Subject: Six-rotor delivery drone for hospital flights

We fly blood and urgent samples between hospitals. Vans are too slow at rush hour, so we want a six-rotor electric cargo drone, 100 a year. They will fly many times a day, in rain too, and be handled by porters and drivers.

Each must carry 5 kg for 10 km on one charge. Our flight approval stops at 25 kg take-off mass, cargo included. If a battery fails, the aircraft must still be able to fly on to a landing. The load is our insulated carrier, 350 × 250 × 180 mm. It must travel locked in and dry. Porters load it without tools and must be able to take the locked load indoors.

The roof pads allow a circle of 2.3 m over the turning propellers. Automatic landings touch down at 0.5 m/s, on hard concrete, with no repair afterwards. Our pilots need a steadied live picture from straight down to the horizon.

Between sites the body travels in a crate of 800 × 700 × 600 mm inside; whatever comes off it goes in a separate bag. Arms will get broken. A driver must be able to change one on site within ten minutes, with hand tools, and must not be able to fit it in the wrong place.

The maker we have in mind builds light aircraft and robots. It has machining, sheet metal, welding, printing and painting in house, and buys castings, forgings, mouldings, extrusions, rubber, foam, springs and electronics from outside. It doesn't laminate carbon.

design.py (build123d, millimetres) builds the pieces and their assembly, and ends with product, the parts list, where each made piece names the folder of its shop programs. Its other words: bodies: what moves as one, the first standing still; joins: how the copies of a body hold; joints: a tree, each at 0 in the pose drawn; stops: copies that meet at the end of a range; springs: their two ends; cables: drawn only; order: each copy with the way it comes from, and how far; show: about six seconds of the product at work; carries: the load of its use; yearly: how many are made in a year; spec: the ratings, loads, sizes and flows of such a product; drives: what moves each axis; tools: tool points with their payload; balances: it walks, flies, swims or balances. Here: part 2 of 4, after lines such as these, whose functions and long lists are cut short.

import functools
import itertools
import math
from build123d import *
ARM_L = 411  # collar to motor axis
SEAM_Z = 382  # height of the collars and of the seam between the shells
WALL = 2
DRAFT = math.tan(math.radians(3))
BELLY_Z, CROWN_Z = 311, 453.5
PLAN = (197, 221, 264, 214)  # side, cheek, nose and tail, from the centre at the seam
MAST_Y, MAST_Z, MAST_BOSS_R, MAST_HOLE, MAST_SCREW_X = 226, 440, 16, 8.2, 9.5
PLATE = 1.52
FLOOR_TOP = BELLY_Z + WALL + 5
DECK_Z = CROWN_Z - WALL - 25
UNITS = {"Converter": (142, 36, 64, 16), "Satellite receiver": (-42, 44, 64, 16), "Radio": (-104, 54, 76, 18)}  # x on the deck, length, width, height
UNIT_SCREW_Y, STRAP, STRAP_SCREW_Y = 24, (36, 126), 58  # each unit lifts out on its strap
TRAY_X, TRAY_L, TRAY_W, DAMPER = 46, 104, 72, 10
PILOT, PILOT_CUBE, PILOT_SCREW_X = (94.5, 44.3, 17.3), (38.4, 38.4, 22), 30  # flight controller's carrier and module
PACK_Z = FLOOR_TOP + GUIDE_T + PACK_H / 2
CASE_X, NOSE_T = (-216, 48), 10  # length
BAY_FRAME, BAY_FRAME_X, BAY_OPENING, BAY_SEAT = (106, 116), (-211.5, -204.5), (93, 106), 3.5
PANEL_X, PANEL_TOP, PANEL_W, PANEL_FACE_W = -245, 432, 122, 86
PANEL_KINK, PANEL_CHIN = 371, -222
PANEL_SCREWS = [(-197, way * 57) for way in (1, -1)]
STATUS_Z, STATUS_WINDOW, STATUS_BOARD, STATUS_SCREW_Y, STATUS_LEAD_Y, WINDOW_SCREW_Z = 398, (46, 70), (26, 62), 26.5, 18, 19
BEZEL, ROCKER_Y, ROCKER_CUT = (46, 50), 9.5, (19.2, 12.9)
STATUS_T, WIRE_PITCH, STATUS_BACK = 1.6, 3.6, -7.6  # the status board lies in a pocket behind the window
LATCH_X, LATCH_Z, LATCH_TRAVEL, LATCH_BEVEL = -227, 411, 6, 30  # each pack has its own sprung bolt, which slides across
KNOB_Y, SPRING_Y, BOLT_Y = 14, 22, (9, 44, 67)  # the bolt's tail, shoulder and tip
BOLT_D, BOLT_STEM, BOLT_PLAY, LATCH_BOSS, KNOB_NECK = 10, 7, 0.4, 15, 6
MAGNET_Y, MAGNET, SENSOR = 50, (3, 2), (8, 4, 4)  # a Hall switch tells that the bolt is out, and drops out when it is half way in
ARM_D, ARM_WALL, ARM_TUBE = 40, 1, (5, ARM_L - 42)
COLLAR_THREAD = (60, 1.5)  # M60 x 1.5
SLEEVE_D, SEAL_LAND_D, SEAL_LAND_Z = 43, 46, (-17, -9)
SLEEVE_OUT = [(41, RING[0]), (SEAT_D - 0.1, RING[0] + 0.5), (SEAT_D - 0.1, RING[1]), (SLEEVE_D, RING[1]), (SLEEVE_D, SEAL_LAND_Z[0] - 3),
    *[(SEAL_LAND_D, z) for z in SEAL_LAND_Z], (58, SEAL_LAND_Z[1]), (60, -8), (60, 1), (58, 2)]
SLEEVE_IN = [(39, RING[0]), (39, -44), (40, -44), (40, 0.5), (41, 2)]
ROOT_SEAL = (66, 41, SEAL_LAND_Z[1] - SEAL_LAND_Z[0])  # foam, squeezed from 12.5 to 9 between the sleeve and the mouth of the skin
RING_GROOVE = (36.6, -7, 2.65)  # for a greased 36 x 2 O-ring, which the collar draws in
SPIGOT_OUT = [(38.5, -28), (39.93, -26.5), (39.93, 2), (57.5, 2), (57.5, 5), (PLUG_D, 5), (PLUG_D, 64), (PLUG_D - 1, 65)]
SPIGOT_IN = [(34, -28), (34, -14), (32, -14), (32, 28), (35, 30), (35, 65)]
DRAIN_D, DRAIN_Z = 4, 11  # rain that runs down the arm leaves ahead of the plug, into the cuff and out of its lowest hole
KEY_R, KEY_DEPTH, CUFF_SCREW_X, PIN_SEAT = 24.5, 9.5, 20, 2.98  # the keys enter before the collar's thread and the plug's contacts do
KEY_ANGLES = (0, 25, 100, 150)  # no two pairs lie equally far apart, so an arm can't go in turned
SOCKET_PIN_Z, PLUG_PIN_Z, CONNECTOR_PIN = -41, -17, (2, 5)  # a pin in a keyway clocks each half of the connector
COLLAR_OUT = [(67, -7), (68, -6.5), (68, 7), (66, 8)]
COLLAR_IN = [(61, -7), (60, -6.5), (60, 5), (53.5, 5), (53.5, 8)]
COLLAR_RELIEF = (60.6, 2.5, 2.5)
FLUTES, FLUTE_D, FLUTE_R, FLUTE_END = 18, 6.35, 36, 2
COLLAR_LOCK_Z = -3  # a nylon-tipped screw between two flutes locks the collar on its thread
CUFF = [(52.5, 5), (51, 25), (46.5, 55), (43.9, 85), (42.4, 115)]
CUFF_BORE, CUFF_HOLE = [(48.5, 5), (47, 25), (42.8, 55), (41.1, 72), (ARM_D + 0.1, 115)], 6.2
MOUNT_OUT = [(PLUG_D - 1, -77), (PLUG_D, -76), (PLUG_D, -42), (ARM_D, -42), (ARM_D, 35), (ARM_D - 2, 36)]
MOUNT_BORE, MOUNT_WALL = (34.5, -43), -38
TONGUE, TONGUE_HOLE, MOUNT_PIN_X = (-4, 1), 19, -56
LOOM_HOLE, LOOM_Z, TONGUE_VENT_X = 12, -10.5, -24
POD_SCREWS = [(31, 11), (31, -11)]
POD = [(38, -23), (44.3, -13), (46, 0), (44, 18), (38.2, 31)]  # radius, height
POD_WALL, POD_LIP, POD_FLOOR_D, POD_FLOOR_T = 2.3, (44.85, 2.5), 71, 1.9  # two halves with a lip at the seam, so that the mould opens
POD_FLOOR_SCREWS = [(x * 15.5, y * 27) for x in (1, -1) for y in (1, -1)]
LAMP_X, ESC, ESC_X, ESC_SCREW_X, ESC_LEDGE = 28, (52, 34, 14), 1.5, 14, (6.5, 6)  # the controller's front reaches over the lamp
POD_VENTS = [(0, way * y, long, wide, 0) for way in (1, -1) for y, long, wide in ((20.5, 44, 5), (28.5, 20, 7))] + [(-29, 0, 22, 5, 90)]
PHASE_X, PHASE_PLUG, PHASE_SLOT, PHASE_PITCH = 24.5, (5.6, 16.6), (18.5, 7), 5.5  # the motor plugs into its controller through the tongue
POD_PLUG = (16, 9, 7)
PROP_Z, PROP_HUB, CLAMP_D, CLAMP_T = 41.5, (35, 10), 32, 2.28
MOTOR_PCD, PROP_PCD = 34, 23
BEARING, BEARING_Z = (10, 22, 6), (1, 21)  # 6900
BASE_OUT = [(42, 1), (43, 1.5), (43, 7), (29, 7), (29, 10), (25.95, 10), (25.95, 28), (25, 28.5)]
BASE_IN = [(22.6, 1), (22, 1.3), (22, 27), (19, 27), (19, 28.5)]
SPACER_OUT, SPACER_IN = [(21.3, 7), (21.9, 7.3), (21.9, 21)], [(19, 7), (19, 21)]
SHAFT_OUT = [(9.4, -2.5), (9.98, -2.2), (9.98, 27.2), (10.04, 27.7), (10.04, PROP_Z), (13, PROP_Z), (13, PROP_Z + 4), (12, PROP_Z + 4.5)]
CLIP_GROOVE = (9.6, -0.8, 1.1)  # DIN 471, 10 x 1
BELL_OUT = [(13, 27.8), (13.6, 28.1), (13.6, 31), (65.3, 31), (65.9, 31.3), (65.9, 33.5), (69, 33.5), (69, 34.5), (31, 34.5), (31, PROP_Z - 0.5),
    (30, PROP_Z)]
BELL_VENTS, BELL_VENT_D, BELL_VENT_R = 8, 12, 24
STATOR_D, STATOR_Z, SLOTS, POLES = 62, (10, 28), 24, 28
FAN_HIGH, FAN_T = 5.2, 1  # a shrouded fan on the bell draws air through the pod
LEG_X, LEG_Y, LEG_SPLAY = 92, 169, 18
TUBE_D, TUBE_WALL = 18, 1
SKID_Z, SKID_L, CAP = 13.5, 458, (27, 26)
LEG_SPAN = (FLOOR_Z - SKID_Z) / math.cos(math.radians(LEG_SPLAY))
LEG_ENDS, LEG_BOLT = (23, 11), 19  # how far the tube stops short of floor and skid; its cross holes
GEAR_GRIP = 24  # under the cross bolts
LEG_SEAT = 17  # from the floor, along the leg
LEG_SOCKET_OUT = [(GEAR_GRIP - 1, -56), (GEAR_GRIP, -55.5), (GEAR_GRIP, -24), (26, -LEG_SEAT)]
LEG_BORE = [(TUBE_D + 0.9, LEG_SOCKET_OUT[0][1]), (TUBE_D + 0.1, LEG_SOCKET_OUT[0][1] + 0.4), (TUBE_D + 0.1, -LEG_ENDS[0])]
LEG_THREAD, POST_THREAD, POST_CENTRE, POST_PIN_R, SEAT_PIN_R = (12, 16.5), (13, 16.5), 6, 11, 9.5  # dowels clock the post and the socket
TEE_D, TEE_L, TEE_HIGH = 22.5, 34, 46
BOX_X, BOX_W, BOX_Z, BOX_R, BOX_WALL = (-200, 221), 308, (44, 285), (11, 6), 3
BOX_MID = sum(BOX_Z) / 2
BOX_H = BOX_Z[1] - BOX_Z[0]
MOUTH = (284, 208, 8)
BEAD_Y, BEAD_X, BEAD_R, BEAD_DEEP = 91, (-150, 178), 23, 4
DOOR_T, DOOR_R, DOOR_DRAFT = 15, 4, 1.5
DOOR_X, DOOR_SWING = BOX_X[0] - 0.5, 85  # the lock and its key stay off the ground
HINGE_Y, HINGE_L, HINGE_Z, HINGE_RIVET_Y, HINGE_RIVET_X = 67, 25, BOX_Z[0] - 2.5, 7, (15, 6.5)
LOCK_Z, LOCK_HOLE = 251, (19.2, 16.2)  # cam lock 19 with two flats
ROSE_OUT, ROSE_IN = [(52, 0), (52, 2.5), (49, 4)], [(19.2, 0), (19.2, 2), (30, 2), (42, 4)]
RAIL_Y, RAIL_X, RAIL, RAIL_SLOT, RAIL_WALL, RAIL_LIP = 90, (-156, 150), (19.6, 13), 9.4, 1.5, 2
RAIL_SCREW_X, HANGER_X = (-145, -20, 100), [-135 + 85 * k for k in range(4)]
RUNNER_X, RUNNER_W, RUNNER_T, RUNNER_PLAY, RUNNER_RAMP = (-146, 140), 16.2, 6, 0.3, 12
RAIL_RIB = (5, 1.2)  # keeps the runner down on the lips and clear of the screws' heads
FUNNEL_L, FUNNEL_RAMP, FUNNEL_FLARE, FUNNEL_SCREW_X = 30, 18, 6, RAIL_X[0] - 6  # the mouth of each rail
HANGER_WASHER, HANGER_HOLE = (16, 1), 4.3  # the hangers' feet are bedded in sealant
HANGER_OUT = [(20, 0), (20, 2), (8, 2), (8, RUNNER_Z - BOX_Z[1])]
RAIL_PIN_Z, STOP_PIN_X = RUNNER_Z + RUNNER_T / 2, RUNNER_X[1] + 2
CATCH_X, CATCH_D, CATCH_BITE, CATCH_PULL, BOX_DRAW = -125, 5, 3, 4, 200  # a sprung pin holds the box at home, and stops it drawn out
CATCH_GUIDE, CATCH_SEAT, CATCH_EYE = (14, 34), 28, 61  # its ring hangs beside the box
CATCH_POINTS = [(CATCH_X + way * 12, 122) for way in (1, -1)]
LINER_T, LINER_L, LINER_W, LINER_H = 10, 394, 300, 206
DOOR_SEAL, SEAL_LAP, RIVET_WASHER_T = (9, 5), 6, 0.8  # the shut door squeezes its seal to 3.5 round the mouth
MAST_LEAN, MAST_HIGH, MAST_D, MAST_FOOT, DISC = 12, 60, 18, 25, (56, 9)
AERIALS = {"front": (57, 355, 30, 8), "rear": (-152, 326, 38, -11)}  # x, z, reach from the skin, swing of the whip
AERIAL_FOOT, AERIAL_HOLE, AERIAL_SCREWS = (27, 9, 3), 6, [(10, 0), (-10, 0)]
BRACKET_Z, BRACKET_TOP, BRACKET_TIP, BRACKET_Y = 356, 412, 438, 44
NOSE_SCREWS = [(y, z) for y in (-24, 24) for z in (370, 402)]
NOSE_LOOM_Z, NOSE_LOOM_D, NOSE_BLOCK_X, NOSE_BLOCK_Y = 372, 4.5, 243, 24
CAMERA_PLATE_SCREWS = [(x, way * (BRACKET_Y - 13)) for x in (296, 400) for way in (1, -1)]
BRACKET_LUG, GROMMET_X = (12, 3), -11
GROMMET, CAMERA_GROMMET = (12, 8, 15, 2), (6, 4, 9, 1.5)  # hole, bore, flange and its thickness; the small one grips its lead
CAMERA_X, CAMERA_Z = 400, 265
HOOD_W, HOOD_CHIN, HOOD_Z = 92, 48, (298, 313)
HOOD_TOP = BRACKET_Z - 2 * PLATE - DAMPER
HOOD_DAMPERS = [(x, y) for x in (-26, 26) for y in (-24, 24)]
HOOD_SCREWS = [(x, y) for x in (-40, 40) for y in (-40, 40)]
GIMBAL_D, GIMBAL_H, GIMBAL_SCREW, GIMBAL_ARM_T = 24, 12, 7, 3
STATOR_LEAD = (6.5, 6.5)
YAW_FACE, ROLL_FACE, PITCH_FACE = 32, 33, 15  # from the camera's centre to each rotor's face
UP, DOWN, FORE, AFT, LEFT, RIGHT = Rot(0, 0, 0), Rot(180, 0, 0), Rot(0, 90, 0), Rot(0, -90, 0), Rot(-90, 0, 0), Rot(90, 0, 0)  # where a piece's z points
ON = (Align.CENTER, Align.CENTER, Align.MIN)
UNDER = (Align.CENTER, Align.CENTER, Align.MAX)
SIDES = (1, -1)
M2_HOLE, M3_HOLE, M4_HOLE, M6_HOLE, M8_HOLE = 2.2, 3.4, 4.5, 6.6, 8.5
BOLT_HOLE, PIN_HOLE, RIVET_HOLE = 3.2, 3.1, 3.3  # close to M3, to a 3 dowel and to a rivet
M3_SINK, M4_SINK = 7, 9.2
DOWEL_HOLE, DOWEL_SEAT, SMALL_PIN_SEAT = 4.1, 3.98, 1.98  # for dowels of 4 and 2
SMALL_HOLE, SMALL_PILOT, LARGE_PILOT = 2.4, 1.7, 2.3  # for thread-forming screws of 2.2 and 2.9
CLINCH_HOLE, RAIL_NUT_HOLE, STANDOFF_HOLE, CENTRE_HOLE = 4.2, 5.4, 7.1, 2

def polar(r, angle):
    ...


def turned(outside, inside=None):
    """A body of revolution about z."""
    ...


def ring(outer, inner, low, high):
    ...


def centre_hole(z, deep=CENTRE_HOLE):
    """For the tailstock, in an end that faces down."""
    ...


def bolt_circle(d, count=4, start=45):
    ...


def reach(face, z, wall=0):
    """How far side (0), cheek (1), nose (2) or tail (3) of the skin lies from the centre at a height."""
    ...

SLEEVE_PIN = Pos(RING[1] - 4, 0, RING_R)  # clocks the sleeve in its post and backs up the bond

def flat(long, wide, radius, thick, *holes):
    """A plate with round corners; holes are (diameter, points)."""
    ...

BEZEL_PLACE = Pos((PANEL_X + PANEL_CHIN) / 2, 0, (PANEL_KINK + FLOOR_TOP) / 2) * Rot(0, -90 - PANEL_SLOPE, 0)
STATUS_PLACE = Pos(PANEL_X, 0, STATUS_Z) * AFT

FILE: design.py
def panel_block(wall):
    """The column between the packs; with a wall, the room in it."""
    back = CASE_X[0] + 1 + wall
    with BuildPart() as block:
        with BuildSketch(Plane.XZ):
            Polygon((back, FLOOR_TOP + wall), (PANEL_CHIN + wall, FLOOR_TOP + wall), (PANEL_X + wall, PANEL_KINK),
                (PANEL_X + wall, PANEL_TOP - 7 - wall), (PANEL_X + 5 + wall, PANEL_TOP - 2 * wall), (back, PANEL_TOP - 2 * wall), align=None)
        extrude(amount=PANEL_W / 2 - wall, both=True)
        with BuildSketch(Plane.XY.offset(BELLY_Z)):
            half = [(back, PANEL_W / 2 - wall), (PANEL_CHIN, PANEL_W / 2 - wall), (PANEL_X - 1 + wall, PANEL_FACE_W / 2 - wall)]
            Polygon(*half, *[(x, -y) for x, y in half[::-1]], align=None)
        extrude(amount=150, mode=Mode.INTERSECT)
    return block.part


def make_tail_panel():
    with BuildPart() as panel:
        add(panel_block(0))
        with Locations(Pos(CASE_X[0] + 1, 0, PACK_Z) * FORE):  # fills the opening between the bays
            Box(BAY_FRAME[1], PANEL_W, 10, align=ON)
            with Locations((0, 0, WALL)):
                Box(BAY_FRAME[1] - 2 * WALL, PANEL_W - 2 * WALL, 10, align=ON, mode=Mode.SUBTRACT)
        add(panel_block(WALL), mode=Mode.SUBTRACT)
        with Locations(*[Pos(x, y, z) * way for x, y in PANEL_SCREWS for z, way in ((FLOOR_TOP, UP), (DECK_Z, DOWN))]):
            with Locations((-3, 0, 0)):
                Box(15, 8, 12, align=ON)
            Cylinder(LARGE_PILOT / 2, 12, align=ON, mode=Mode.SUBTRACT)
        with Locations((LATCH_X, 0, LATCH_Z)):  # housing of the two bolts, shut off from the room inside
            Cylinder(LATCH_BOSS / 2, PANEL_W, rotation=(90, 0, 0))
            Box(KNOB_NECK + 4, 2 * KNOB_Y + KNOB_NECK + 4, PANEL_TOP - LATCH_Z, align=ON)
            with Locations((0, MAGNET_Y), (0, -MAGNET_Y)):
                Box(LATCH_BOSS / 2, *SENSOR[1:], align=(Align.MIN, Align.CENTER, Align.CENTER))
            Cylinder((BOLT_STEM + BOLT_PLAY) / 2, PANEL_W, rotation=(90, 0, 0), mode=Mode.SUBTRACT)
            with Locations(Pos(0, SPRING_Y) * LEFT, Pos(0, -SPRING_Y) * RIGHT):
                Cylinder((BOLT_D + BOLT_PLAY) / 2, PANEL_W, align=ON, mode=Mode.SUBTRACT)
        with BuildSketch(Plane.XY.offset(LATCH_Z)):  # the ends of each slot stop a knob
            with Locations(*[(LATCH_X, way * (KNOB_Y - LATCH_TRAVEL / 2)) for way in SIDES]):
                SlotOverall(KNOB_NECK + LATCH_TRAVEL, KNOB_NECK + BOLT_PLAY, rotation=90)
        extrude(amount=PANEL_TOP - LATCH_Z, mode=Mode.SUBTRACT)
        with Locations(STATUS_PLACE):
            with Locations((0, STATUS_SCREW_Y + 2.5), (0, -STATUS_SCREW_Y - 2.5)):
                Box(7, 11, 6 - STATUS_BACK, align=UNDER)
            Box(STATUS_BOARD[0] + 1, STATUS_BOARD[1] + 1, -STATUS_BACK, align=UNDER, mode=Mode.SUBTRACT)
            with Locations((WINDOW_SCREW_Z, 0), (-WINDOW_SCREW_Z, 0)):
                Cylinder(3, 6, align=UNDER)
            with Locations(*[place for way in SIDES for place in ((way * WINDOW_SCREW_Z, 0, 0), (0, way * STATUS_SCREW_Y, STATUS_BACK))]):
                Cylinder(SMALL_PILOT / 2, 6, align=UNDER, mode=Mode.SUBTRACT)
        with Locations(BEZEL_PLACE):
            Box(26, 38, 2 * WALL + 2, mode=Mode.SUBTRACT)
    return panel.part


def make_status_window():
    return flat(*STATUS_WINDOW, 3, 2, (SMALL_HOLE, [(way * WINDOW_SCREW_Z, 0) for way in SIDES]))


def make_status_board():
    return flat(*STATUS_BOARD, 2, STATUS_T, (2.7, [(0, way * STATUS_SCREW_Y) for way in SIDES]))


def make_switch_bezel():
    with BuildPart() as bezel:
        add(flat(*BEZEL, 3, 2))
        with Locations((0, ROCKER_Y), (0, -ROCKER_Y)):
            Box(*ROCKER_CUT, 6, mode=Mode.SUBTRACT)
    return bezel.part


KNOB_FOOT, KNOB_HEAD = BOLT_STEM / 2, PANEL_TOP - LATCH_Z + 0.5  # over the bolt's axis
KNOB_OUT = [(3, -2.5), (4, -2), (4, KNOB_FOOT), (KNOB_NECK, KNOB_FOOT), (KNOB_NECK, KNOB_HEAD), (12, KNOB_HEAD), (12, KNOB_HEAD + 11.5),
    (10, KNOB_HEAD + 12.5)]
KNOB_RELIEF = (2.9, KNOB_FOOT - 1.3, KNOB_FOOT)
BOLT_OUT = [(BOLT_STEM - 1, BOLT_Y[0]), (BOLT_STEM, BOLT_Y[0] + 0.5), (BOLT_STEM, BOLT_Y[1]), (BOLT_D, BOLT_Y[1]), (BOLT_D, BOLT_Y[2])]
BOLT_RAMP = Pos(BOLT_D / 2 - 0.5, 0, BOLT_Y[2]) * Rot(0, -LATCH_BEVEL, 0)  # the pack's face pushes the bolt aside
MAGNET_SEAT = Pos(BOLT_D / 2, 0, MAGNET_Y) * FORE
LATCH_SPRING = dict(wire=0.7, outer=9.4, active_coils=7, free_length=34, fitted_length=BOLT_Y[1] - SPRING_Y)


def make_latch_knob():
    with BuildPart() as knob:
        add(turned(KNOB_OUT))
        add(ring(KNOB_NECK, *KNOB_RELIEF), mode=Mode.SUBTRACT)
    return knob.part


def make_latch_bolt():
    with BuildPart() as bolt:
        add(turned(BOLT_OUT))
        with Locations(BOLT_RAMP):
            Box(3 * BOLT_D, 2 * BOLT_D, BOLT_D, align=ON, mode=Mode.SUBTRACT)
        with Locations(Pos(0, 0, KNOB_Y) * LEFT):
            Cylinder(2, BOLT_D, mode=Mode.SUBTRACT)
        with Locations(MAGNET_SEAT):
            Cylinder(PIN_HOLE / 2, MAGNET[1] + 1.5, align=UNDER, mode=Mode.SUBTRACT)
    return bolt.part


def coil(spring):
    return ring(spring["outer"], spring["outer"] - 2 * spring["wire"], 0, spring["fitted_length"])


def make_latch_spring():
    return coil(LATCH_SPRING)


# Arms: the round pieces lie along z, and their -x is the arm's top

CUFF_HOLES = [Pos(0, 0, CUFF_SCREW_X) * Rot(0, 0, 90 * k) * FORE for k in range(4)]
ARM_DRAIN = Pos(0, 0, DRAIN_Z) * FORE
KEY_POINTS = [polar(KEY_R, 180 + angle) for angle in KEY_ANGLES]
SOCKET_PIN, PLUG_PIN = Pos(-SLEEVE_D / 2, 0, SOCKET_PIN_Z) * AFT, Pos(-ARM_D / 2, 0, PLUG_PIN_Z) * AFT
COLLAR_LOCK = Rot(0, 0, 180 - 180 / FLUTES) * Pos(COLLAR_THREAD[0] / 2, 0, COLLAR_LOCK_Z) * FORE


def make_root_sleeve():
    with BuildPart() as sleeve:
        add(turned(SLEEVE_OUT, SLEEVE_IN))
        with Locations(*[(x, y, SLEEVE_OUT[-1][1]) for x, y in KEY_POINTS]):
            Cylinder(PIN_HOLE / 2, KEY_DEPTH, align=UNDER, mode=Mode.SUBTRACT)
        with Locations(SOCKET_PIN):
            Cylinder(SMALL_PIN_SEAT / 2, 10, mode=Mode.SUBTRACT)
        with Locations(AFT * SLEEVE_PIN):
            Cylinder(PIN_HOLE / 2, 10, align=UNDER, mode=Mode.SUBTRACT)
    return sleeve.part


def make_root_seal():
    return ring(*ROOT_SEAL[:2], 0, ROOT_SEAL[2])


def make_arm_spigot():
    with BuildPart() as spigot:
        add(turned(SPIGOT_OUT, SPIGOT_IN))
        d, z, wide = RING_GROOVE
        add(ring(45, d, z, z + wide), mode=Mode.SUBTRACT)
        with Locations(*KEY_POINTS):
            Cylinder(PIN_SEAT / 2, 20, mode=Mode.SUBTRACT)
        with Locations(PLUG_PIN):
            Cylinder(SMALL_PIN_SEAT / 2, 10, mode=Mode.SUBTRACT)
        with Locations(*CUFF_HOLES):
            Cylinder(1.5, ARM_D / 2, align=ON, mode=Mode.SUBTRACT)
        with Locations(ARM_DRAIN):
            Cylinder(DRAIN_D / 2, ARM_D / 2, align=ON, mode=Mode.SUBTRACT)
    return spigot.part


def make_collar():
    with BuildPart() as collar:
        add(turned(COLLAR_OUT, COLLAR_IN))
        d, z, wide = COLLAR_RELIEF
        add(ring(d, 50, z, z + wide), mode=Mode.SUBTRACT)
        with Locations((0, 0, FLUTE_END)), PolarLocations(FLUTE_R, FLUTES):
            Cylinder(FLUTE_D / 2, 12, align=UNDER, mode=Mode.SUBTRACT)
        with Locations(COLLAR_LOCK):
            Cylinder(1.5, 10, mode=Mode.SUBTRACT)
    return collar.part


def make_arm_tube():
    with BuildPart() as tube:
        add(ring(ARM_D, ARM_D - 2 * ARM_WALL, *ARM_TUBE))
        with Locations(*CUFF_HOLES):
            Cylinder(BOLT_HOLE / 2, ARM_D, align=ON, mode=Mode.SUBTRACT)
        with Locations(Pos(0, 0, ARM_L + MOUNT_PIN_X) * AFT):
            Cylinder(PIN_HOLE / 2, ARM_D, align=ON, mode=Mode.SUBTRACT)
        with Locations(ARM_DRAIN):
            Cylinder(DRAIN_D / 2, ARM_D, align=ON, mode=Mode.SUBTRACT)
    return tube.part


def cuff_moulding():
    with BuildPart() as cuff:
        with BuildSketch(Plane.XZ):
            with BuildLine():
                flare = Spline(*[(d / 2, z) for d, z in CUFF])
                Polyline(flare @ 0, *[(d / 2, z) for d, z in CUFF_BORE], flare @ 1)
            make_face()
        revolve(axis=Axis.Z)
    return cuff.part


def make_arm_cuff():
    with BuildPart() as cuff:
        add(cuff_moulding())
        with Locations(*CUFF_HOLES):
            Cylinder(CUFF_HOLE / 2, ARM_D, align=ON, mode=Mode.SUBTRACT)
    return cuff.part


TONGUE_HOLES = [(TONGUE_HOLE, [(0, 0)]), (LOOM_HOLE, [(TONGUE_VENT_X, 0)]), (4.3, bolt_circle(MOTOR_PCD)), (BOLT_HOLE, POD_SCREWS)]


def phase_slot():
    with BuildSketch() as slot:
        with Locations((PHASE_X, 0)):
            SlotOverall(*PHASE_SLOT, rotation=90)
    return slot.sketch


def make_motor_mount():
    with BuildPart() as mount:
        add(FORE * turned(MOUNT_OUT))
        with Locations(Pos(MOUNT_BORE[1], 0, 0) * AFT):
            Cylinder(MOUNT_BORE[0] / 2, 40, align=ON, mode=Mode.SUBTRACT)
        for z, align in zip(TONGUE, (Align.MAX, Align.MIN)):
            with Locations((MOUNT_WALL, 0, z)):
                Box(80, 50, 25, align=(Align.MIN, Align.CENTER, align), mode=Mode.SUBTRACT)
        with Locations(Pos(MOUNT_WALL, 0, LOOM_Z) * AFT):
            Cylinder(LOOM_HOLE / 2, 10, align=ON, mode=Mode.SUBTRACT)
        for d, points in TONGUE_HOLES:
            with Locations(*points):
                Cylinder(d / 2, 12, mode=Mode.SUBTRACT)
        extrude(phase_slot(), 6, both=True, mode=Mode.SUBTRACT)
        with Locations((MOUNT_PIN_X, 0, 0)):
            Cylinder(PIN_SEAT / 2, ARM_D, align=ON, mode=Mode.SUBTRACT)
    return mount.part


POD_SEAT = POD[0][1] + POD_FLOOR_T
POD_NOTCH = Pos(MOUNT_WALL + 1, 0, 0) * AFT


def pod_flank(points, end_slope):
    """A line of the pod's wall, leaving the seam with draft."""
    side = math.copysign(1, points[-1][1])
    return Spline(*points, tangents=((-DRAFT / 2, side), (-end_slope, side)))


def make_pod_bowl():
    (rim, low), (belly, belly_z), (widest, _) = POD[:3]
    lip, lip_high = POD_LIP
    with BuildPart() as bowl:
        with BuildSketch(Plane.XZ):
            with BuildLine():
                outside = pod_flank(POD[2::-1], 1)
                inside = pod_flank([(widest - POD_WALL, 0), (belly - POD_WALL - 0.1, belly_z), (rim + 0.6, POD_SEAT + 1.8)], 0.8)
                Polyline(outside @ 0, (lip, 0), (lip, lip_high), (widest - POD_WALL, lip_high), inside @ 0)
                Polyline(outside @ 1, (POD_FLOOR_D / 2 + 0.2, low), (POD_FLOOR_D / 2 + 0.2, POD_SEAT), (33.5, POD_SEAT),
                    (33.5, POD_SEAT + 1.8), inside @ 1)
            make_face()
        revolve(axis=Axis.Z)
        for points, d, pilot, high in ((POD_FLOOR_SCREWS, 4.8, SMALL_PILOT, 6), (POD_SCREWS, 6, LARGE_PILOT, TONGUE[0] - POD_SEAT)):
            with Locations(*[Pos(x, y, POD_SEAT) * Rot(0, 0, math.degrees(math.atan2(y, x))) for x, y in points]):
                Cone(d / 2 + high / 60, d / 2, high, align=ON)
                Box(5.5, d - 1, 1.8, align=(Align.MIN, Align.CENTER, Align.MIN))
                Cone(pilot / 2 - high / 200, pilot / 2 + high / 200, high, align=ON, mode=Mode.SUBTRACT)
        with Locations(POD_NOTCH):
            Cylinder(ARM_D / 2 + 0.2, 15, align=ON, mode=Mode.SUBTRACT)
            Box(10, ARM_D + 2, 15, align=(Align.MIN, Align.CENTER, Align.MIN), mode=Mode.SUBTRACT)
    return bowl.part


def make_pod_cap():
    lip, lip_high = POD_LIP[0] + 0.05, POD_LIP[1] + 0.1
    with BuildPart() as cap:
        with BuildSketch(Plane.XZ):
            with BuildLine():
                outside = pod_flank(POD[2:], 0.6)
                inside = pod_flank([(r - POD_WALL, max(z, lip_high)) for r, z in POD[2:]], 0.6)
                Polyline(outside @ 0, (lip, 0), (lip, lip_high), inside @ 0)
                Line(outside @ 1, inside @ 1)
            make_face()
        revolve(axis=Axis.Z)
        with Locations(POD_NOTCH):
            Cylinder(ARM_D / 2 + 0.2, 15, align=ON, mode=Mode.SUBTRACT)
    return cap.part


def make_pod_floor():
    with BuildPart() as floor:
        with BuildSketch():
            Circle(POD_FLOOR_D / 2)
            for d, points in ((SMALL_HOLE, POD_FLOOR_SCREWS), (M3_HOLE, [(ESC_X + way * ESC_SCREW_X, 0) for way in SIDES]), (8.2, [(LAMP_X, 0)])):
                with Locations(*points):
                    Circle(d / 2, mode=Mode.SUBTRACT)
            for x, y, long, wide, angle in POD_VENTS:  # cooling air
                with Locations((x, y)):
                    SlotOverall(long, wide, rotation=angle, mode=Mode.SUBTRACT)
        extrude(amount=POD_FLOOR_T)
    return floor.part


def make_motor_base():
    with BuildPart() as base:
        add(turned(BASE_OUT, BASE_IN))
        with Locations(*bolt_circle(MOTOR_PCD)):
            Cylinder(2, 16, mode=Mode.SUBTRACT)
    return base.part


def make_bearing_spacer():
    return turned(SPACER_OUT, SPACER_IN)


def make_motor_shaft():
    with BuildPart() as shaft:
        add(turned(SHAFT_OUT))
        add(centre_hole(SHAFT_OUT[0][1]), mode=Mode.SUBTRACT)
        d, z, wide = CLIP_GROOVE
        add(ring(12, d, z, z + wide), mode=Mode.SUBTRACT)
    return shaft.part


def make_motor_bell():
    with BuildPart() as bell:
        add(turned(BELL_OUT))
        Cylinder(BEARING[0] / 2, 50, align=ON, mode=Mode.SUBTRACT)
        with Locations(*bolt_circle(PROP_PCD)):
            Cylinder(1.5, 50, align=ON, mode=Mode.SUBTRACT)
        with Locations(*bolt_circle(2 * BELL_VENT_R, BELL_VENTS, 22.5)):
            Cylinder(BELL_VENT_D / 2, 50, align=ON, mode=Mode.SUBTRACT)
    return bell.part


def make_bell_fan():
    """Stands on the bell, a vane between each two vents."""
    outer, inner = BELL_OUT[7][0], BELL_OUT[8][0] + 0.3
    with BuildPart() as fan:
        add(ring(outer, inner, FAN_HIGH - FAN_T, FAN_HIGH))
        add(ring(inner + 2 * FAN_T, inner, 0, FAN_HIGH))
        with PolarLocations((outer + inner) / 4, BELL_VENTS):
            Box((outer - inner) / 2 - FAN_T, 1.5 * FAN_T, FAN_HIGH, align=ON)
    return fan.part


def make_prop_clamp():
    with BuildPart() as clamp:
        add(ring(CLAMP_D, 8, 0, CLAMP_T))
        with Locations(*bolt_circle(PROP_PCD)):
            Cylinder(BOLT_HOLE / 2, 10, mode=Mode.SUBTRACT)
    return clamp.part


# Landing gear: each piece lies along its leg, z up

LEG_L = LEG_SPAN - sum(LEG_ENDS)
SEAT_PIN_HOLE = 4.5


def make_leg_socket():
    with BuildPart() as foot:
        add(turned(LEG_SOCKET_OUT))
        add(turned(LEG_BORE), mode=Mode.SUBTRACT)
        with Locations(Pos(0, 0, -LEG_ENDS[0] - LEG_BOLT) * FORE):
            Cylinder(BOLT_HOLE / 2, 30, mode=Mode.SUBTRACT)
        Cylinder(M8_HOLE / 2, 2 * LEG_ENDS[0], mode=Mode.SUBTRACT)
        with Locations((SEAT_PIN_R, 0, -LEG_SEAT)):
            Cylinder(PIN_HOLE / 2, SEAT_PIN_HOLE, align=UNDER, mode=Mode.SUBTRACT)
    return foot.part


def make_leg():
    with BuildPart() as leg:
        add(ring(TUBE_D, TUBE_D - 2 * TUBE_WALL, 0, LEG_L))
        with Locations(*[Pos(0, 0, z) * FORE for z in (LEG_BOLT, LEG_L - LEG_BOLT)]):
            Cylinder(BOLT_HOLE / 2, 30, mode=Mode.SUBTRACT)
    return leg.part


def make_skid():
    with BuildPart() as skid:
        add(FORE * ring(TUBE_D, TUBE_D - 2 * TUBE_WALL, -SKID_L / 2, SKID_L / 2))
        with Locations(*[Pos(x, 0, 0) * LEFT for x in (LEG_X, -LEG_X)]):
            Cylinder(BOLT_HOLE / 2, 30, mode=Mode.SUBTRACT)
    return skid.part


def make_skid_tee():
    with BuildPart() as tee:
        Cylinder(TEE_D / 2, TEE_L, rotation=(0, 90, 0))
        chamfer(tee.edges().filter_by(GeomType.CIRCLE), 1)
        add(turned([(TEE_D - 1, 0), (TEE_D - 1, TEE_HIGH - 1), (TEE_D - 2, TEE_HIGH)]))
        bolts = (Pos(0, 0, LEG_ENDS[1] + LEG_BOLT) * FORE, LEFT)
        with Locations(*bolts):
            Cylinder(3.6, GEAR_GRIP)
        Cylinder(TUBE_D / 2 + 0.1, TEE_L, rotation=(0, 90, 0), mode=Mode.SUBTRACT)
        with Locations((0, 0, LEG_ENDS[1])):
            Cylinder(TUBE_D / 2 + 0.1, TEE_HIGH, align=ON, mode=Mode.SUBTRACT)
        with Locations(*bolts):
            Cylinder(BOLT_HOLE / 2, 30, mode=Mode.SUBTRACT)
    return tee.part


# Cargo box

HANGER_POINTS = [(x, way * RAIL_Y) for way in SIDES for x in HANGER_X]
HINGE_HOLES = [y + way * HINGE_RIVET_Y for y in (HINGE_Y, -HINGE_Y) for way in SIDES]
HINGE_X = (BOX_X[0] + DOOR_X) / 2


def box_body(wall):
    """The closed box with the two beads in its floor; with a wall, the room in it."""
    with BuildPart() as body:
        with Locations((sum(BOX_X) / 2, 0, BOX_MID)):
            Box(BOX_X[1] - BOX_X[0] - 2 * wall, BOX_W - 2 * wall, BOX_H - 2 * wall)
        fillet(body.edges().filter_by(Axis.X), BOX_R[0] - wall)
        fillet([e for group in (0, -1) for e in body.edges().group_by(Axis.X)[group]], BOX_R[1] - wall)
        for way in SIDES:
            with BuildSketch(Plane((sum(BEAD_X) / 2, way * BEAD_Y, BOX_Z[0] + BEAD_DEEP - BEAD_R))):
                SlotCenterToCenter(BEAD_X[1] - BEAD_X[0], 2 * (BEAD_R + wall))
                split(bisect_by=Plane.XZ)
            revolve(axis=Axis((0, way * BEAD_Y, BOX_Z[0] + BEAD_DEEP - BEAD_R), (1, 0, 0)), mode=Mode.SUBTRACT)
    return body.part


def make_cargo_box():
    with BuildPart() as box:
        add(box_body(0))
        add(box_body(BOX_WALL), mode=Mode.SUBTRACT)
        with BuildSketch(Plane.YZ.offset(BOX_X[0])):
            with Locations((0, BOX_MID)):
                RectangleRounded(*MOUTH)
        extrude(amount=BOX_WALL + 1, mode=Mode.SUBTRACT)
        with Locations(*[(x, y, BOX_Z[1]) for x, y in HANGER_POINTS]):
            Cylinder(M4_HOLE / 2, 10, mode=Mode.SUBTRACT)
        with Locations(*[(HINGE_X + HINGE_RIVET_X[0], y, BOX_Z[0]) for y in HINGE_HOLES]):
            Cylinder(RIVET_HOLE / 2, 10, mode=Mode.SUBTRACT)
    return box.part


def door_pan(wall, skirt=0):
    """The door as a solid, rim on z = 0 and x up; with a wall, the room in it."""
    lean = math.tan(math.radians(DOOR_DRAFT))
    with BuildPart() as pan:
        with BuildSketch(Plane.XY.offset(-skirt)):
            RectangleRounded(BOX_H - 2 * (wall - skirt * lean), BOX_W - 2 * (wall - skirt * lean), BOX_R[0] - wall + skirt * lean)
        extrude(amount=DOOR_T - wall + skirt, taper=DOOR_DRAFT)
        fillet(pan.edges().group_by(Axis.Z)[-1], DOOR_R - wall)
    return pan.part


DOOR_RIVETS = [Pos(-BOX_H / 2, y, HINGE_RIVET_X[1]) * AFT for y in HINGE_HOLES]


def lock_cut_out():
    with BuildSketch() as cut_out:
        with Locations((LOCK_Z - BOX_MID, 0)):
            Circle(LOCK_HOLE[0] / 2)
            Rectangle(LOCK_HOLE[0] + 1, LOCK_HOLE[1], mode=Mode.INTERSECT)
        fillet(cut_out.edges().filter_by(GeomType.LINE).vertices(), 1.7)
    return cut_out.sketch


def make_door():
    with BuildPart() as door:
        add(door_pan(0))
        add(door_pan(WALL, 1), mode=Mode.SUBTRACT)
        extrude(lock_cut_out(), DOOR_T, mode=Mode.SUBTRACT)
        with Locations(*DOOR_RIVETS):
            Cylinder(RIVET_HOLE / 2, 8, mode=Mode.SUBTRACT)
    return door.part


def make_lock_rose():
    return turned(ROSE_OUT, ROSE_IN)


def make_hanger():
    return turned(HANGER_OUT, [(HANGER_HOLE, 0), (HANGER_HOLE, HANGER_OUT[-1][1])])


def runner_blank():
    """The catch rides up the nose and drops into the notch for home; the other notch stops the box on its way out only."""
    edge, root, half = RUNNER_W / 2, RUNNER_W / 2 - CATCH_BITE - 0.2, CATCH_D / 2 + 0.3
    (tail, nose), out = RUNNER_X, CATCH_X + BOX_DRAW
    with BuildPart() as blank:
        with BuildSketch():
            Polygon((tail, -edge), (nose - RUNNER_RAMP, -edge), (nose, 2 - edge), (nose, root - 0.5), (nose - RUNNER_RAMP, edge),
                (out + half, edge), (out + half, root), (out - half, root), (out - half - RUNNER_RAMP, edge),
                (CATCH_X + half, edge), (CATCH_X + half, root), (CATCH_X - half, root), (CATCH_X - half, edge), (tail, edge), align=None)
        extrude(amount=RUNNER_T)
    return blank.part


def make_runner():
    with BuildPart() as runner:
        add(runner_blank())
        with Locations(*[(x, 0, RUNNER_T) for x in HANGER_X]):
            CounterSinkHole(M4_HOLE / 2, M4_SINK / 2, counter_sink_angle=90)
    return runner.part


TRACK_W, TRACK_Z = RAIL[0] - 2 * RAIL_WALL, (RAIL_LIP - RAIL[1], RAIL_LIP - RAIL[1] + RUNNER_T + RUNNER_PLAY)  # where a runner slides
RAIL_PINS = [(CATCH_X, CATCH_D + 0.2), (STOP_PIN_X, 4)]


def rail_section():
    (wide, high), inner, (low, top) = RAIL, TRACK_W / 2, TRACK_Z
    half = [(wide / 2, 0), (wide / 2, -high), (RAIL_SLOT / 2, -high), (RAIL_SLOT / 2, low), (inner, low), (inner, top), (RAIL_RIB[0], top),
        (RAIL_RIB[0], top + RAIL_RIB[1]), (inner, top + RAIL_RIB[1]), (inner, -RAIL_WALL)]
    return half + [(-y, z) for y, z in half[::-1]]


def make_cargo_rail():
    with BuildPart() as rail:
        with BuildSketch(Plane.YZ.offset(RAIL_X[0])):
            Polygon(*rail_section(), align=None)
        extrude(amount=RAIL_X[1] - RAIL_X[0], dir=(1, 0, 0))
        with Locations(*[(x, 0, 0) for x in RAIL_SCREW_X]):
            Cylinder(M4_HOLE / 2, 6, mode=Mode.SUBTRACT)
        for x, d in RAIL_PINS:
            with Locations(Pos(x, 0, RAIL_PIN_Z - BELLY_Z) * LEFT):
                Cylinder(d / 2, 30, mode=Mode.SUBTRACT)
    return rail.part

def make_rail_mouth():
    """A funnel that leads a runner into its rail from any side."""
    entry = RAIL_X[0] - FUNNEL_L
    with BuildPart() as mouth:
        for wall, mode in ((RAIL_LIP, Mode.ADD), (0, Mode.SUBTRACT)):
            for x, flare in ((entry, FUNNEL_FLARE), (entry + FUNNEL_RAMP, 0), (RAIL_X[0], 0)):
                top = 0 if wall else min(TRACK_Z[1] + flare, -1)
                with BuildSketch(Plane((x, 0, top), (0, 1, 0), (1, 0, 0))):
                    Rectangle(TRACK_W + 2 * (flare + wall), top - TRACK_Z[0] + flare + wall, align=(Align.CENTER, Align.MAX))
            loft(ruled=True, mode=mode)
        with BuildSketch(Plane.XY.offset(TRACK_Z[1])):  # slot for the hangers
            half = [(entry, RAIL_SLOT / 2 + 2), (entry + FUNNEL_RAMP, RAIL_SLOT / 2), (RAIL_X[0], RAIL_SLOT / 2)]
            Polygon(*[(x, -y) for x, y in half], *half[::-1], align=None)
        extrude(amount=-RAIL[1] - FUNNEL_FLARE, mode=Mode.SUBTRACT)
        with Locations((FUNNEL_SCREW_X, 0, -RAIL_WALL)):
            Cylinder(M4_HOLE / 2, 2 * RAIL_WALL, mode=Mode.SUBTRACT)
            Cylinder(4.1, RUNNER_T, align=UNDER, mode=Mode.SUBTRACT)
    return mouth.part


# The catch lies along z, outward from the rail's side; its y points down
CATCH_TIP, CATCH_COLLAR = (RUNNER_W - RAIL[0]) / 2 - CATCH_BITE, (10, 3)
CATCH_OUT = [(CATCH_D - 1, CATCH_TIP), (CATCH_D, CATCH_TIP + 0.5), (CATCH_D, 0), (CATCH_COLLAR[0], 0), CATCH_COLLAR, (CATCH_D, CATCH_COLLAR[1]),
    (CATCH_D, CATCH_EYE + 4.5), (CATCH_D - 1, CATCH_EYE + 5)]
CATCH_SPRING = dict(wire=0.7, outer=7.4, active_coils=9, free_length=36, fitted_length=CATCH_SEAT - CATCH_COLLAR[1])
CATCH_Y, EYE_HOLE = RAIL_Y + RAIL[0] / 2, 2.4


def make_catch_pin():
    with BuildPart() as pin:
        add(turned(CATCH_OUT))
        add(DOWN * centre_hole(-CATCH_OUT[-1][1]), mode=Mode.SUBTRACT)
        with Locations(Pos(0, 0, CATCH_EYE) * FORE):
            Cylinder(EYE_HOLE / 2, 2 * CATCH_D, mode=Mode.SUBTRACT)
    return pin.part


def make_catch_spring():
    return coil(CATCH_SPRING)


def make_catch_guide():
    (wide, long), belly, stop = CATCH_GUIDE, RAIL_PIN_Z - BELLY_Z, CATCH_COLLAR[1] + CATCH_PULL
    screws_at = [Pos(x - CATCH_X, belly, y - CATCH_Y) * LEFT for x, y in CATCH_POINTS]
    with BuildPart() as guide:
        Cylinder(wide / 2, long, align=ON)
        Box(wide, -belly, long, align=(Align.CENTER, Align.MAX, Align.MIN))
        with Locations(Pos(0, belly, CATCH_POINTS[0][1] - CATCH_Y) * LEFT):
            add(flat(CATCH_POINTS[0][0] - CATCH_POINTS[1][0] + 12, wide, 5, WALL))
        add(turned([(CATCH_COLLAR[0] + 0.5, 0), (CATCH_COLLAR[0] + 0.5, stop), (CATCH_SPRING["outer"] + 0.6, stop),
            (CATCH_SPRING["outer"] + 0.6, CATCH_SEAT), (CATCH_D + 0.4, CATCH_SEAT), (CATCH_D + 0.4, long)]), mode=Mode.SUBTRACT)
        with Locations(*screws_at):
            Cylinder(M4_HOLE / 2, WALL, align=ON, mode=Mode.SUBTRACT)
    return guide.part


LINER_X = BOX_X[1] - BOX_WALL - LINER_T - LINER_L / 2
LINER_Z = BOX_Z[0] + BEAD_DEEP + BOX_WALL + LINER_T + LINER_H / 2


def make_liner_sheet():
    return flat(LINER_L, LINER_W, 3, LINER_T, (18, [(x - LINER_X, y) for x, y in HANGER_POINTS]))


def make_liner_side():
    return flat(LINER_L, LINER_H, 3, LINER_T)


def make_liner_end():
    return flat(LINER_H + 2 * LINER_T - 6, LINER_W - 4, 14, LINER_T)


def make_door_pad():
    return flat(BOX_H - 15, BOX_W - 12, 8, LINER_T, (28, [(LOCK_Z - BOX_MID, 0)]))


# Masts, aerials and camera

MAST_OFFSET = MAST_HIGH * math.tan(math.radians(MAST_LEAN))


def make_mast():
    with BuildPart() as mast:
        add(turned([(8, -4), (8, 0), (MAST_FOOT, 0), (MAST_FOOT, 2), (MAST_D + 4, 3)]))
        for y, z in ((0, 0), (MAST_OFFSET, MAST_HIGH)):
            with BuildSketch(Plane((0, y, z))):
                Circle(MAST_D / 2)
        loft()
        with Locations((0, MAST_OFFSET, MAST_HIGH)):
            add(turned([(MAST_D + 2, -4), (38, -2), (38, 0)]))
            with Locations((14.5, 0, -2), (-14.5, 0, -2)):
                Cylinder(M3_HOLE / 2, 6, mode=Mode.SUBTRACT)
                Cylinder(3.1, 6, align=UNDER, mode=Mode.SUBTRACT)
        with Locations((MAST_SCREW_X, 0, 0), (-MAST_SCREW_X, 0, 0)):
            Cylinder(2.6, 7, align=ON)
            Cylinder(SMALL_PILOT / 2, 6, align=ON, mode=Mode.SUBTRACT)
        for y, z, d in ((0, -4, 5), (0, 2, 5), (MAST_OFFSET, MAST_HIGH, 13)):
            with BuildSketch(Plane((0, y, z))):
                Circle(d / 2)
        loft(ruled=True, mode=Mode.SUBTRACT)
    return mast.part


def skin_slab(which, wall, beyond):
    """What lies inside (beyond < 0) or outside a face of the skin at an aerial; y is up and z outward."""
    z = AERIALS[which][1]
    with BuildPart() as slab:
        with BuildSketch(Plane.YZ):
            with BuildLine():
                skin_line = ThreePointArc(*[(h, reach(0, z + h, wall) - reach(0, z)) for h in (-8, 0, 8)])
                Polyline(skin_line @ 1, (8, beyond), (-8, beyond), skin_line @ 0)
            make_face()
        extrude(amount=20, both=True)
    return slab.part


def aerial_mount(which):
    """A stub that stands off the fuselage's side, its foot shaped to the skin."""
    long = AERIALS[which][2]
    with BuildPart() as mount:
        with BuildSketch(Plane.XY.offset(AERIAL_FOOT[2])):
            SlotOverall(*AERIAL_FOOT[:2])
            Circle(7)
        extrude(amount=-9)
        add(turned([(14, 0), (14, 8), (11, 12), (11, long - 14)]))
        add(skin_slab(which, -0.05, -10), mode=Mode.SUBTRACT)
        Cylinder(3.1, 2 * long, mode=Mode.SUBTRACT)
        with Locations(*AERIAL_SCREWS):
            Cylinder(SMALL_HOLE / 2, 20, mode=Mode.SUBTRACT)
    return mount.part


def aerial_backer(which):
    """Takes a mount's screws inside the skin."""
    with BuildPart() as backer:
        with BuildSketch():
            SlotOverall(*AERIAL_FOOT[:2])
        extrude(amount=-7)
        add(skin_slab(which, WALL + 0.15, 10), mode=Mode.SUBTRACT)
        Cylinder(AERIAL_HOLE / 2, 20, mode=Mode.SUBTRACT)
        with Locations(*AERIAL_SCREWS):
            Cylinder(SMALL_PILOT / 2, 20, mode=Mode.SUBTRACT)
    return backer.part


def make_front_aerial_backer():
    return aerial_backer("front")


def make_rear_aerial_backer():
    return aerial_backer("rear")


def make_front_aerial_mount():
    return aerial_mount("front")


def make_rear_aerial_mount():
    return aerial_mount("rear")


def nose_line(wall, low, high):
    """The nose in side view, upward."""
    return [(reach(2, z, wall), z) for z in sorted({SEAM_Z, *(low + (high - low) * k / 12 for k in range(13))})]


def make_camera_bracket():
    web = PLAN[2] + 4
    with BuildPart() as bracket:
        with BuildSketch(Plane.XZ):
            Polygon(*nose_line(-0.05, BRACKET_Z, BRACKET_TOP), (web + 6, BRACKET_TOP), (BRACKET_TIP, BRACKET_Z + 8),
                (BRACKET_TIP, BRACKET_Z), align=None)
            Polygon((web + 2, BRACKET_Z + 6), (314, BRACKET_Z + 6), (314, BRACKET_TOP - 20), (web + 2, BRACKET_TOP - 7),
                align=None, mode=Mode.SUBTRACT)
            Polygon((322, BRACKET_Z + 6), (404, BRACKET_Z + 6), (404, BRACKET_Z + 8), (322, BRACKET_TOP - 22), align=None, mode=Mode.SUBTRACT)
        extrude(amount=BRACKET_Y, both=True)
        with Locations((web, 0, BRACKET_Z)):
            Box(BRACKET_TIP - web - 6, 2 * BRACKET_Y - 16, 70, align=(Align.MIN, Align.CENTER, Align.MIN), mode=Mode.SUBTRACT)
        with Locations(*[(x, y, BRACKET_Z) for x, y in CAMERA_PLATE_SCREWS]):
            Box(BRACKET_LUG[0], BRACKET_LUG[0], BRACKET_LUG[1], align=ON)
            Cylinder(M3_HOLE / 2, BRACKET_LUG[1], align=ON, mode=Mode.SUBTRACT)
        for d, points in ((M3_HOLE, NOSE_SCREWS), (NOSE_LOOM_D, [(0, NOSE_LOOM_Z)])):
            with Locations(*[Pos(web, y, z) * FORE for y, z in points]):
                Cylinder(d / 2, 20, mode=Mode.SUBTRACT)
    return bracket.part


def make_nose_block():
    """Hangs from the deck behind the nose and takes the camera bracket's screws."""
    back = NOSE_BLOCK_X + 8
    with BuildPart() as block:
        with BuildSketch(Plane.XZ):
            Polygon(*nose_line(WALL + 0.05, 364, BRACKET_TOP), (back, DECK_Z), (NOSE_BLOCK_X - 5, DECK_Z), (NOSE_BLOCK_X - 5, DECK_Z - 11),
                (back, DECK_Z - 20), (back, 364), align=None)
        extrude(amount=NOSE_BLOCK_Y + 5, both=True)
        with Locations((back, 0, 364)):
            Box(40, 2 * NOSE_BLOCK_Y - 10, 40, align=ON, mode=Mode.SUBTRACT)
        with Locations(*[Pos(back, y, z) * FORE for y, z in NOSE_SCREWS],
                *[Pos(NOSE_BLOCK_X, way * NOSE_BLOCK_Y / 2, DECK_Z) * DOWN for way in SIDES]):
            Cylinder(LARGE_PILOT / 2, 14, align=ON, mode=Mode.SUBTRACT)
    return block.part


CAMERA_PLATE_X = (PLAN[2] - 2 + BRACKET_TIP) / 2


def make_camera_plate():
    x = CAMERA_X - CAMERA_PLATE_X
    nuts = [(sx - CAMERA_PLATE_X, y) for sx, y in CAMERA_PLATE_SCREWS]
    return flat(BRACKET_TIP - PLAN[2] + 2, 2 * BRACKET_Y + 2, 5, PLATE, (M3_HOLE, [(x + dx, y) for dx, y in HOOD_DAMPERS]), (CLINCH_HOLE, nuts),
        (CAMERA_GROMMET[0], [(x + GROMMET_X, 0)]))


def make_hood_lid():
    return flat(HOOD_W, HOOD_W, 8, PLATE, (M3_HOLE, HOOD_DAMPERS), (SMALL_HOLE, HOOD_SCREWS), (CAMERA_GROMMET[0], [(GROMMET_X, 0)]))


GIMBAL_HOLES = [(0, way * GIMBAL_SCREW) for way in SIDES]
YAW_SEAT = CAMERA_Z + YAW_FACE + GIMBAL_H


def make_hood():
    with BuildPart() as hood:
        for wall, mode in ((0, Mode.ADD), (WALL, Mode.SUBTRACT)):
            for wide, z in ((HOOD_CHIN, HOOD_Z[0] + wall), (HOOD_W, HOOD_Z[1] + wall), (HOOD_W, HOOD_TOP)):
                with BuildSketch(Plane.XY.offset(z)):
                    RectangleRounded(wide - 2 * wall, wide - 2 * wall, 8 - wall)
            loft(ruled=True, mode=mode)
        with Locations((0, 0, HOOD_Z[0])):  # well for the yaw motor
            Cylinder(GIMBAL_D / 2 + 3, YAW_SEAT - HOOD_Z[0] + GIMBAL_ARM_T, align=ON)
            Cylinder(GIMBAL_D / 2 + 1, YAW_SEAT - HOOD_Z[0], align=ON, mode=Mode.SUBTRACT)
        with Locations(*[(x, y, HOOD_TOP) for x, y in HOOD_SCREWS]):
            Cylinder(4.6, 8, align=UNDER)
            Cylinder(SMALL_PILOT / 2, 8, align=UNDER, mode=Mode.SUBTRACT)
        with Locations((0, 0, YAW_SEAT)):
            Cylinder(3, 10, mode=Mode.SUBTRACT)
            with Locations(*GIMBAL_HOLES, STATOR_LEAD):
                Cylinder(M2_HOLE / 2, 10, mode=Mode.SUBTRACT)
        with Locations(*[(x, 0, HOOD_Z[1] + 10) for x in (22, -22)]):  # posts for the gimbal controller
            Cylinder(3, 22, align=UNDER)
            Cylinder(SMALL_PILOT / 2, 7, align=UNDER, mode=Mode.SUBTRACT)
    return hood.part


def gimbal_arm(drop, back):
    """An elbow about the camera's centre, from a rotor's face drop above it to a stator's seat back behind it."""
    with BuildPart() as arm:
        for plane, run in ((Plane((0, 0, drop - GIMBAL_ARM_T), (-1, 0, 0), (0, 0, 1)), back + GIMBAL_ARM_T),
                (Plane((-back - GIMBAL_ARM_T, 0, 0), (0, 0, 1), (1, 0, 0)), drop)):
            with BuildSketch(plane):
                Circle(10)
                Rectangle(run, 20, align=(Align.MIN, Align.CENTER))
                Circle(2.5, mode=Mode.SUBTRACT)
                with Locations(*GIMBAL_HOLES):
                    Circle(M2_HOLE / 2, mode=Mode.SUBTRACT)
            extrude(amount=GIMBAL_ARM_T)
        fillet(arm.edges().filter_by(Axis.Y).group_by(Axis((0, 0, 0), (-1, 0, 1)))[-1], GIMBAL_ARM_T + 1)
    return arm.part


def make_yaw_arm():
    return gimbal_arm(YAW_FACE, ROLL_FACE + GIMBAL_H)


def make_roll_arm():
    return gimbal_arm(ROLL_FACE, PITCH_FACE + GIMBAL_H)


def make_camera_shell():
    with BuildPart() as case:
        Box(2 * PITCH_FACE, 2 * PITCH_FACE, 28)
        fillet(case.edges().filter_by(Axis.Y).group_by(Axis.Z)[-1], 6)
        with Locations((0, -0.5, 10)):
            Box(25, 25, 30, align=UNDER, mode=Mode.SUBTRACT)
        with Locations(LEFT):
            Cylinder(2.5, 20, align=ON, mode=Mode.SUBTRACT)
            with Locations(*GIMBAL_HOLES):
                Cylinder(M2_HOLE / 2, 20, align=ON, mode=Mode.SUBTRACT)
                Cylinder(2.2, 20, align=UNDER, mode=Mode.SUBTRACT)  # for the driver
    return case.part


# Standard parts

HEADS = {"ISO7380": {3: (5.7, 1.65), 4: (7.6, 2.2), 6: (10.5, 3.3)}, "ISO4762": {3: (5.5, 3), 8: (13, 8)}, "ISO7045": {2: (4, 1.6)},
    "TAPPING": {2.2: (4.2, 1.8), 2.9: (5.5, 2.4)}, "ISO10642": {3: (6.72, 1.86), 4: (8.96, 2.48)}}


@functools.cache
def make_screw(name):
    kind, size = name.split()
    d, long = map(float, size.lstrip("M").split("x"))
    wide, high = HEADS[kind][d]
    head = {"ISO4762": [(wide, high - 0.3), (wide - 0.6, high)],
        "ISO7380": [(wide, 0.2 * high), (0.85 * wide, 0.6 * high), (0.5 * wide, high)]}.get(kind, [(wide, 0.55 * high), (0.65 * wide, high)])
    shank = [(0.2 * d, -long), (d, 0.8 * d - long)] if kind == "TAPPING" else [(0.78 * d, -long), (d, 0.12 * d - long)]
    top = 0 if kind == "ISO10642" else high
    with BuildPart() as screw:
        add(turned(shank + ([(d, -high), (wide, 0)] if kind == "ISO10642" else [(d, 0), (wide, 0), *head])))
        with BuildSketch(Plane.XY.offset(top)):
            if kind in ("TAPPING", "ISO7045"):
                Rectangle(0.9 * d, 0.2 * d)
                Rectangle(0.2 * d, 0.9 * d)
            else:
                RegularPolygon((0.41 if kind == "ISO4762" else 0.32) * d, 6, major_radius=False)
        extrude(amount=-0.55 * high, mode=Mode.SUBTRACT)
    return screw.part


def hexagon_nut(d, flats, body, high):
    with BuildPart() as nut:
        with BuildSketch():
            RegularPolygon(flats / 2, 6, major_radius=False)
        extrude(amount=body)
        Cylinder(0.47 * flats, high, align=ON)
        Cylinder(d / 2, high, align=ON, mode=Mode.SUBTRACT)
    return nut.part


def make_clinch_nut(d, shank, body, high):
    return turned([(shank, -0.9), (shank, 0), (body, 0), (body, high)], [(d, -0.9), (d, high)])


def make_dowel(d, long):
    return turned([(0.8 * d, 0), (d, 0.1 * d), (d, long - 0.1 * d), (0.8 * d, long)])


BLIND_RIVET_D = 3.2  # body diameter
BOX_GRIP, DOOR_GRIP = (1 + wall + RIVET_WASHER_T for wall in (BOX_WALL, WALL))  # leaf, wall and washer
BLIND_RIVET_HEAD = 6.7  # head diameter
BLIND_RIVET_RIM = 0.45  # thickness of the head's rim, over the sheet
BLIND_RIVET_CROWN = 1.3  # height of the head over the sheet
BLIND_RIVET_SINK = 0.0  # depth of the 120 degree countersink, 0 for a dome head
BLIND_RIVET_BULB = 4.6  # diameter of the set blind end
BLIND_RIVET_MANDREL = 2  # mandrel diameter


def make_blind_rivet_body(grip):
    bore, back = BLIND_RIVET_MANDREL / 2, -grip
    with BuildPart() as body:
        with BuildSketch(Plane.XZ):
            with BuildLine():
                Polyline((BLIND_RIVET_HEAD / 2, BLIND_RIVET_RIM), (BLIND_RIVET_HEAD / 2, 0), (BLIND_RIVET_D / 2, -BLIND_RIVET_SINK),
                    (BLIND_RIVET_D / 2, back))
                Spline((BLIND_RIVET_D / 2, back), (BLIND_RIVET_BULB / 2, back - 0.4 * BLIND_RIVET_D), (0.54 * BLIND_RIVET_D, back - BLIND_RIVET_D),
                    tangents=((1, 0), (-0.2, -1)))  # swollen by the mandrel
                Polyline((0.54 * BLIND_RIVET_D, back - BLIND_RIVET_D), (bore, back - BLIND_RIVET_D), (bore, BLIND_RIVET_CROWN))
                ThreePointArc((bore, BLIND_RIVET_CROWN), (0.32 * BLIND_RIVET_HEAD, BLIND_RIVET_RIM + 0.72 * (BLIND_RIVET_CROWN - BLIND_RIVET_RIM)),
                    (BLIND_RIVET_HEAD / 2, BLIND_RIVET_RIM))
            make_face()
        revolve(axis=Axis.Z)
    return body.part


def make_blind_rivet_mandrel(grip):
    top, tail = 0.3 * BLIND_RIVET_CROWN, -grip - BLIND_RIVET_D
    with BuildPart() as mandrel:
        with Locations((0, 0, (top + tail) / 2)):
            Cylinder(BLIND_RIVET_MANDREL / 2, top - tail)  # broken off inside the head
        with Locations((0, 0, tail - 0.2 * BLIND_RIVET_D)):
            Cylinder(0.46 * BLIND_RIVET_D, 0.4 * BLIND_RIVET_D)
        fillet(mandrel.edges().group_by(Axis.Z)[0], 0.25 * BLIND_RIVET_D)
    return mandrel.part


def make_collar_screw():
    with BuildPart() as screw:
        add(turned([(2.4, 0.75), (3, 1.05), (3, 3.7), (2.4, 4)], [(1.5, 0.75), (1.5, 1.55), (0, 1.55), (0, 4)]))
        with BuildSketch(Plane.XY.offset(4)):
            RegularPolygon(0.75, 6, major_radius=False)
        extrude(amount=-1.2, mode=Mode.SUBTRACT)
    return screw.part


def make_screw_tip():
    return turned([(1.3, 0), (1.5, 0.1), (1.5, 1.55)])


def make_o_ring():
    with BuildPart() as seal:
        Torus(RING_GROOVE[0] / 2 + 1, 1)
    return seal.part


def make_circlip():
    with BuildPart() as clip:
        with BuildSketch():
            with Locations((0, 0.4)):
                Circle(6.2)
            with Locations((2.7, -6), (-2.7, -6)):
                Circle(1.8)
                Circle(0.75, mode=Mode.SUBTRACT)
            Circle(CLIP_GROOVE[0] / 2, mode=Mode.SUBTRACT)
            Rectangle(2.4, 10, align=(Align.CENTER, Align.MAX), mode=Mode.SUBTRACT)
        extrude(amount=1)
    return clip.part


# Bought units


def block(long, wide, high, radius, holes=(), d=3, deep=6):
    """A case that stands on z = 0, tapped from below."""
    with BuildPart() as case:
        add(flat(long, wide, radius, high))
        chamfer(case.edges().group_by(Axis.Z)[-1], min(1, radius / 2))
        if holes:
            with Locations(*holes):
                Cylinder(d / 2, deep, align=ON, mode=Mode.SUBTRACT)
    return case.part


UNIT_HOLES = [(0, way * UNIT_SCREW_Y) for way in SIDES]
PILOT_HOLES = [(way * PILOT_SCREW_X, 0) for way in SIDES]
ESC_HOLES = [(way * ESC_SCREW_X, 0) for way in SIDES]
DISC_HOLES = [(way * 14.5, 0) for way in SIDES]
SOCKET_HOLES = [(way * 16, 0) for way in SIDES]
POD_PLUG_Z = LOOM_Z - 2


def make_unit(name):
    _, long, wide, high = UNITS[name]
    with BuildPart() as unit:
        add(block(long, wide, high, 3, UNIT_HOLES))
        with Locations((0, 0, high)), GridLocations(5, 0, int(long / 5) - 1, 1):  # cooling fins
            Box(2.5, wide - 10, 4, mode=Mode.SUBTRACT)
    return unit.part


def make_speed_controller():
    """With sockets for the motor on top and for the loom behind."""
    with BuildPart() as controller:
        add(block(*ESC, 2, ESC_HOLES))
        with Locations((ESC[0] / 2, 0, 0)):
            Box(2 * ESC_LEDGE[0], ESC[1], ESC_LEDGE[1], align=ON, mode=Mode.SUBTRACT)
        with Locations((PHASE_X - ESC_X, 0, ESC[2])), GridLocations(0, PHASE_PITCH, 1, 3):
            Cylinder(1.75, 7, align=UNDER, mode=Mode.SUBTRACT)
        with Locations(Pos(-ESC[0] / 2, 0, POD_PLUG_Z - POD_SEAT) * FORE):
            Box(POD_PLUG[1] - 3, POD_PLUG[0] - 3, 6.5, align=ON, mode=Mode.SUBTRACT)
    return controller.part


def make_pod_plug():
    with BuildPart() as plug:
        Box(POD_PLUG[1], POD_PLUG[0], POD_PLUG[2], align=UNDER)
        Box(POD_PLUG[1] - 2.96, POD_PLUG[0] - 2.96, 6, align=ON)
    return plug.part


def make_phase_plug():
    """Potted to the winding's links."""
    low = POD_SEAT + ESC[2] + 0.5
    with BuildPart() as plug:
        with BuildSketch(Plane((PHASE_X, 0, low))):
            SlotOverall(*PHASE_PLUG[::-1], rotation=90)
        extrude(amount=STATOR_Z[0] - 2.5 - low)
        with Locations((PHASE_X, 0, low)), GridLocations(0, PHASE_PITCH, 1, 3):
            Cylinder(1.75, 7, align=UNDER)
    return plug.part


def make_flight_controller():
    with BuildPart() as pilot:
        add(block(*PILOT, 3, PILOT_HOLES))
        with Locations((0, 0, PILOT[2])):
            add(block(*PILOT_CUBE, 3))
            with Locations((34, 0), (-34, 0)), GridLocations(8, 13, 2, 3):  # sockets
                Box(4, 10, 6, mode=Mode.SUBTRACT)
    return pilot.part


def make_damper():
    with BuildPart() as damper:
        add(turned([(9, 0), (9, 1), (10, 3), (10, DAMPER - 3), (9, DAMPER - 1), (9, DAMPER)]))
        with Locations(UP, Pos(0, 0, DAMPER) * DOWN):
            Cylinder(1.5, 4.2, align=ON, mode=Mode.SUBTRACT)
    return damper.part


def make_board_socket(long, wide):
    """A keyed two-pole socket on the distribution board; its poles lie along y."""
    with BuildPart() as body:
        Box(wide, long, 14, align=ON)
        chamfer(body.edges().filter_by(Axis.Z).group_by(Axis.Y)[0], 2.4)
        with Locations((0, 0.3, 14)):
            Box(wide - 3.6, long - 4.4, 8, align=UNDER, mode=Mode.SUBTRACT)
    return body.part


def make_board_plug(long, wide):
    with BuildPart() as body:
        with Locations((0, 0, 14)):
            Box(wide, long, 8, align=ON)
        chamfer(body.edges().filter_by(Axis.Z).group_by(Axis.Y)[0], 2.4)
        with Locations((0, 0.3, 14)):
            Box(wide - 3.56, long - 4.36, 7.5, align=UNDER)
    return body.part


ARM_POLES = [((2, 6), 5), ((2, -6), 5), ((9, 0), 3.5)]  # plus, minus and the signal contact


def keyway(pin):
    with BuildPart() as slot:
        with Locations(pin):
            Box(8, CONNECTOR_PIN[0] + 0.06, CONNECTOR_PIN[1] + 0.5, align=UNDER)
    return slot.part


def make_arm_socket():
    with BuildPart() as body:
        add(turned([(39, -44), (39.9, -43.5), (39.9, -28.5)]))
        for (x, y), d in ARM_POLES:
            with Locations((x, y, -28.5)):
                Cylinder(d / 2, 11, align=UNDER, mode=Mode.SUBTRACT)
        add(keyway(SOCKET_PIN), mode=Mode.SUBTRACT)
    return body.part


def make_arm_plug():
    with BuildPart() as body:
        add(turned([(33.9, -28), (33.9, -14.5), (33, -14)]))
        for (x, y), d in ARM_POLES:
            with Locations((x, y, -28)):
                Cylinder(d / 2, 8, align=UNDER)
        add(keyway(PLUG_PIN), mode=Mode.SUBTRACT)
    return body.part
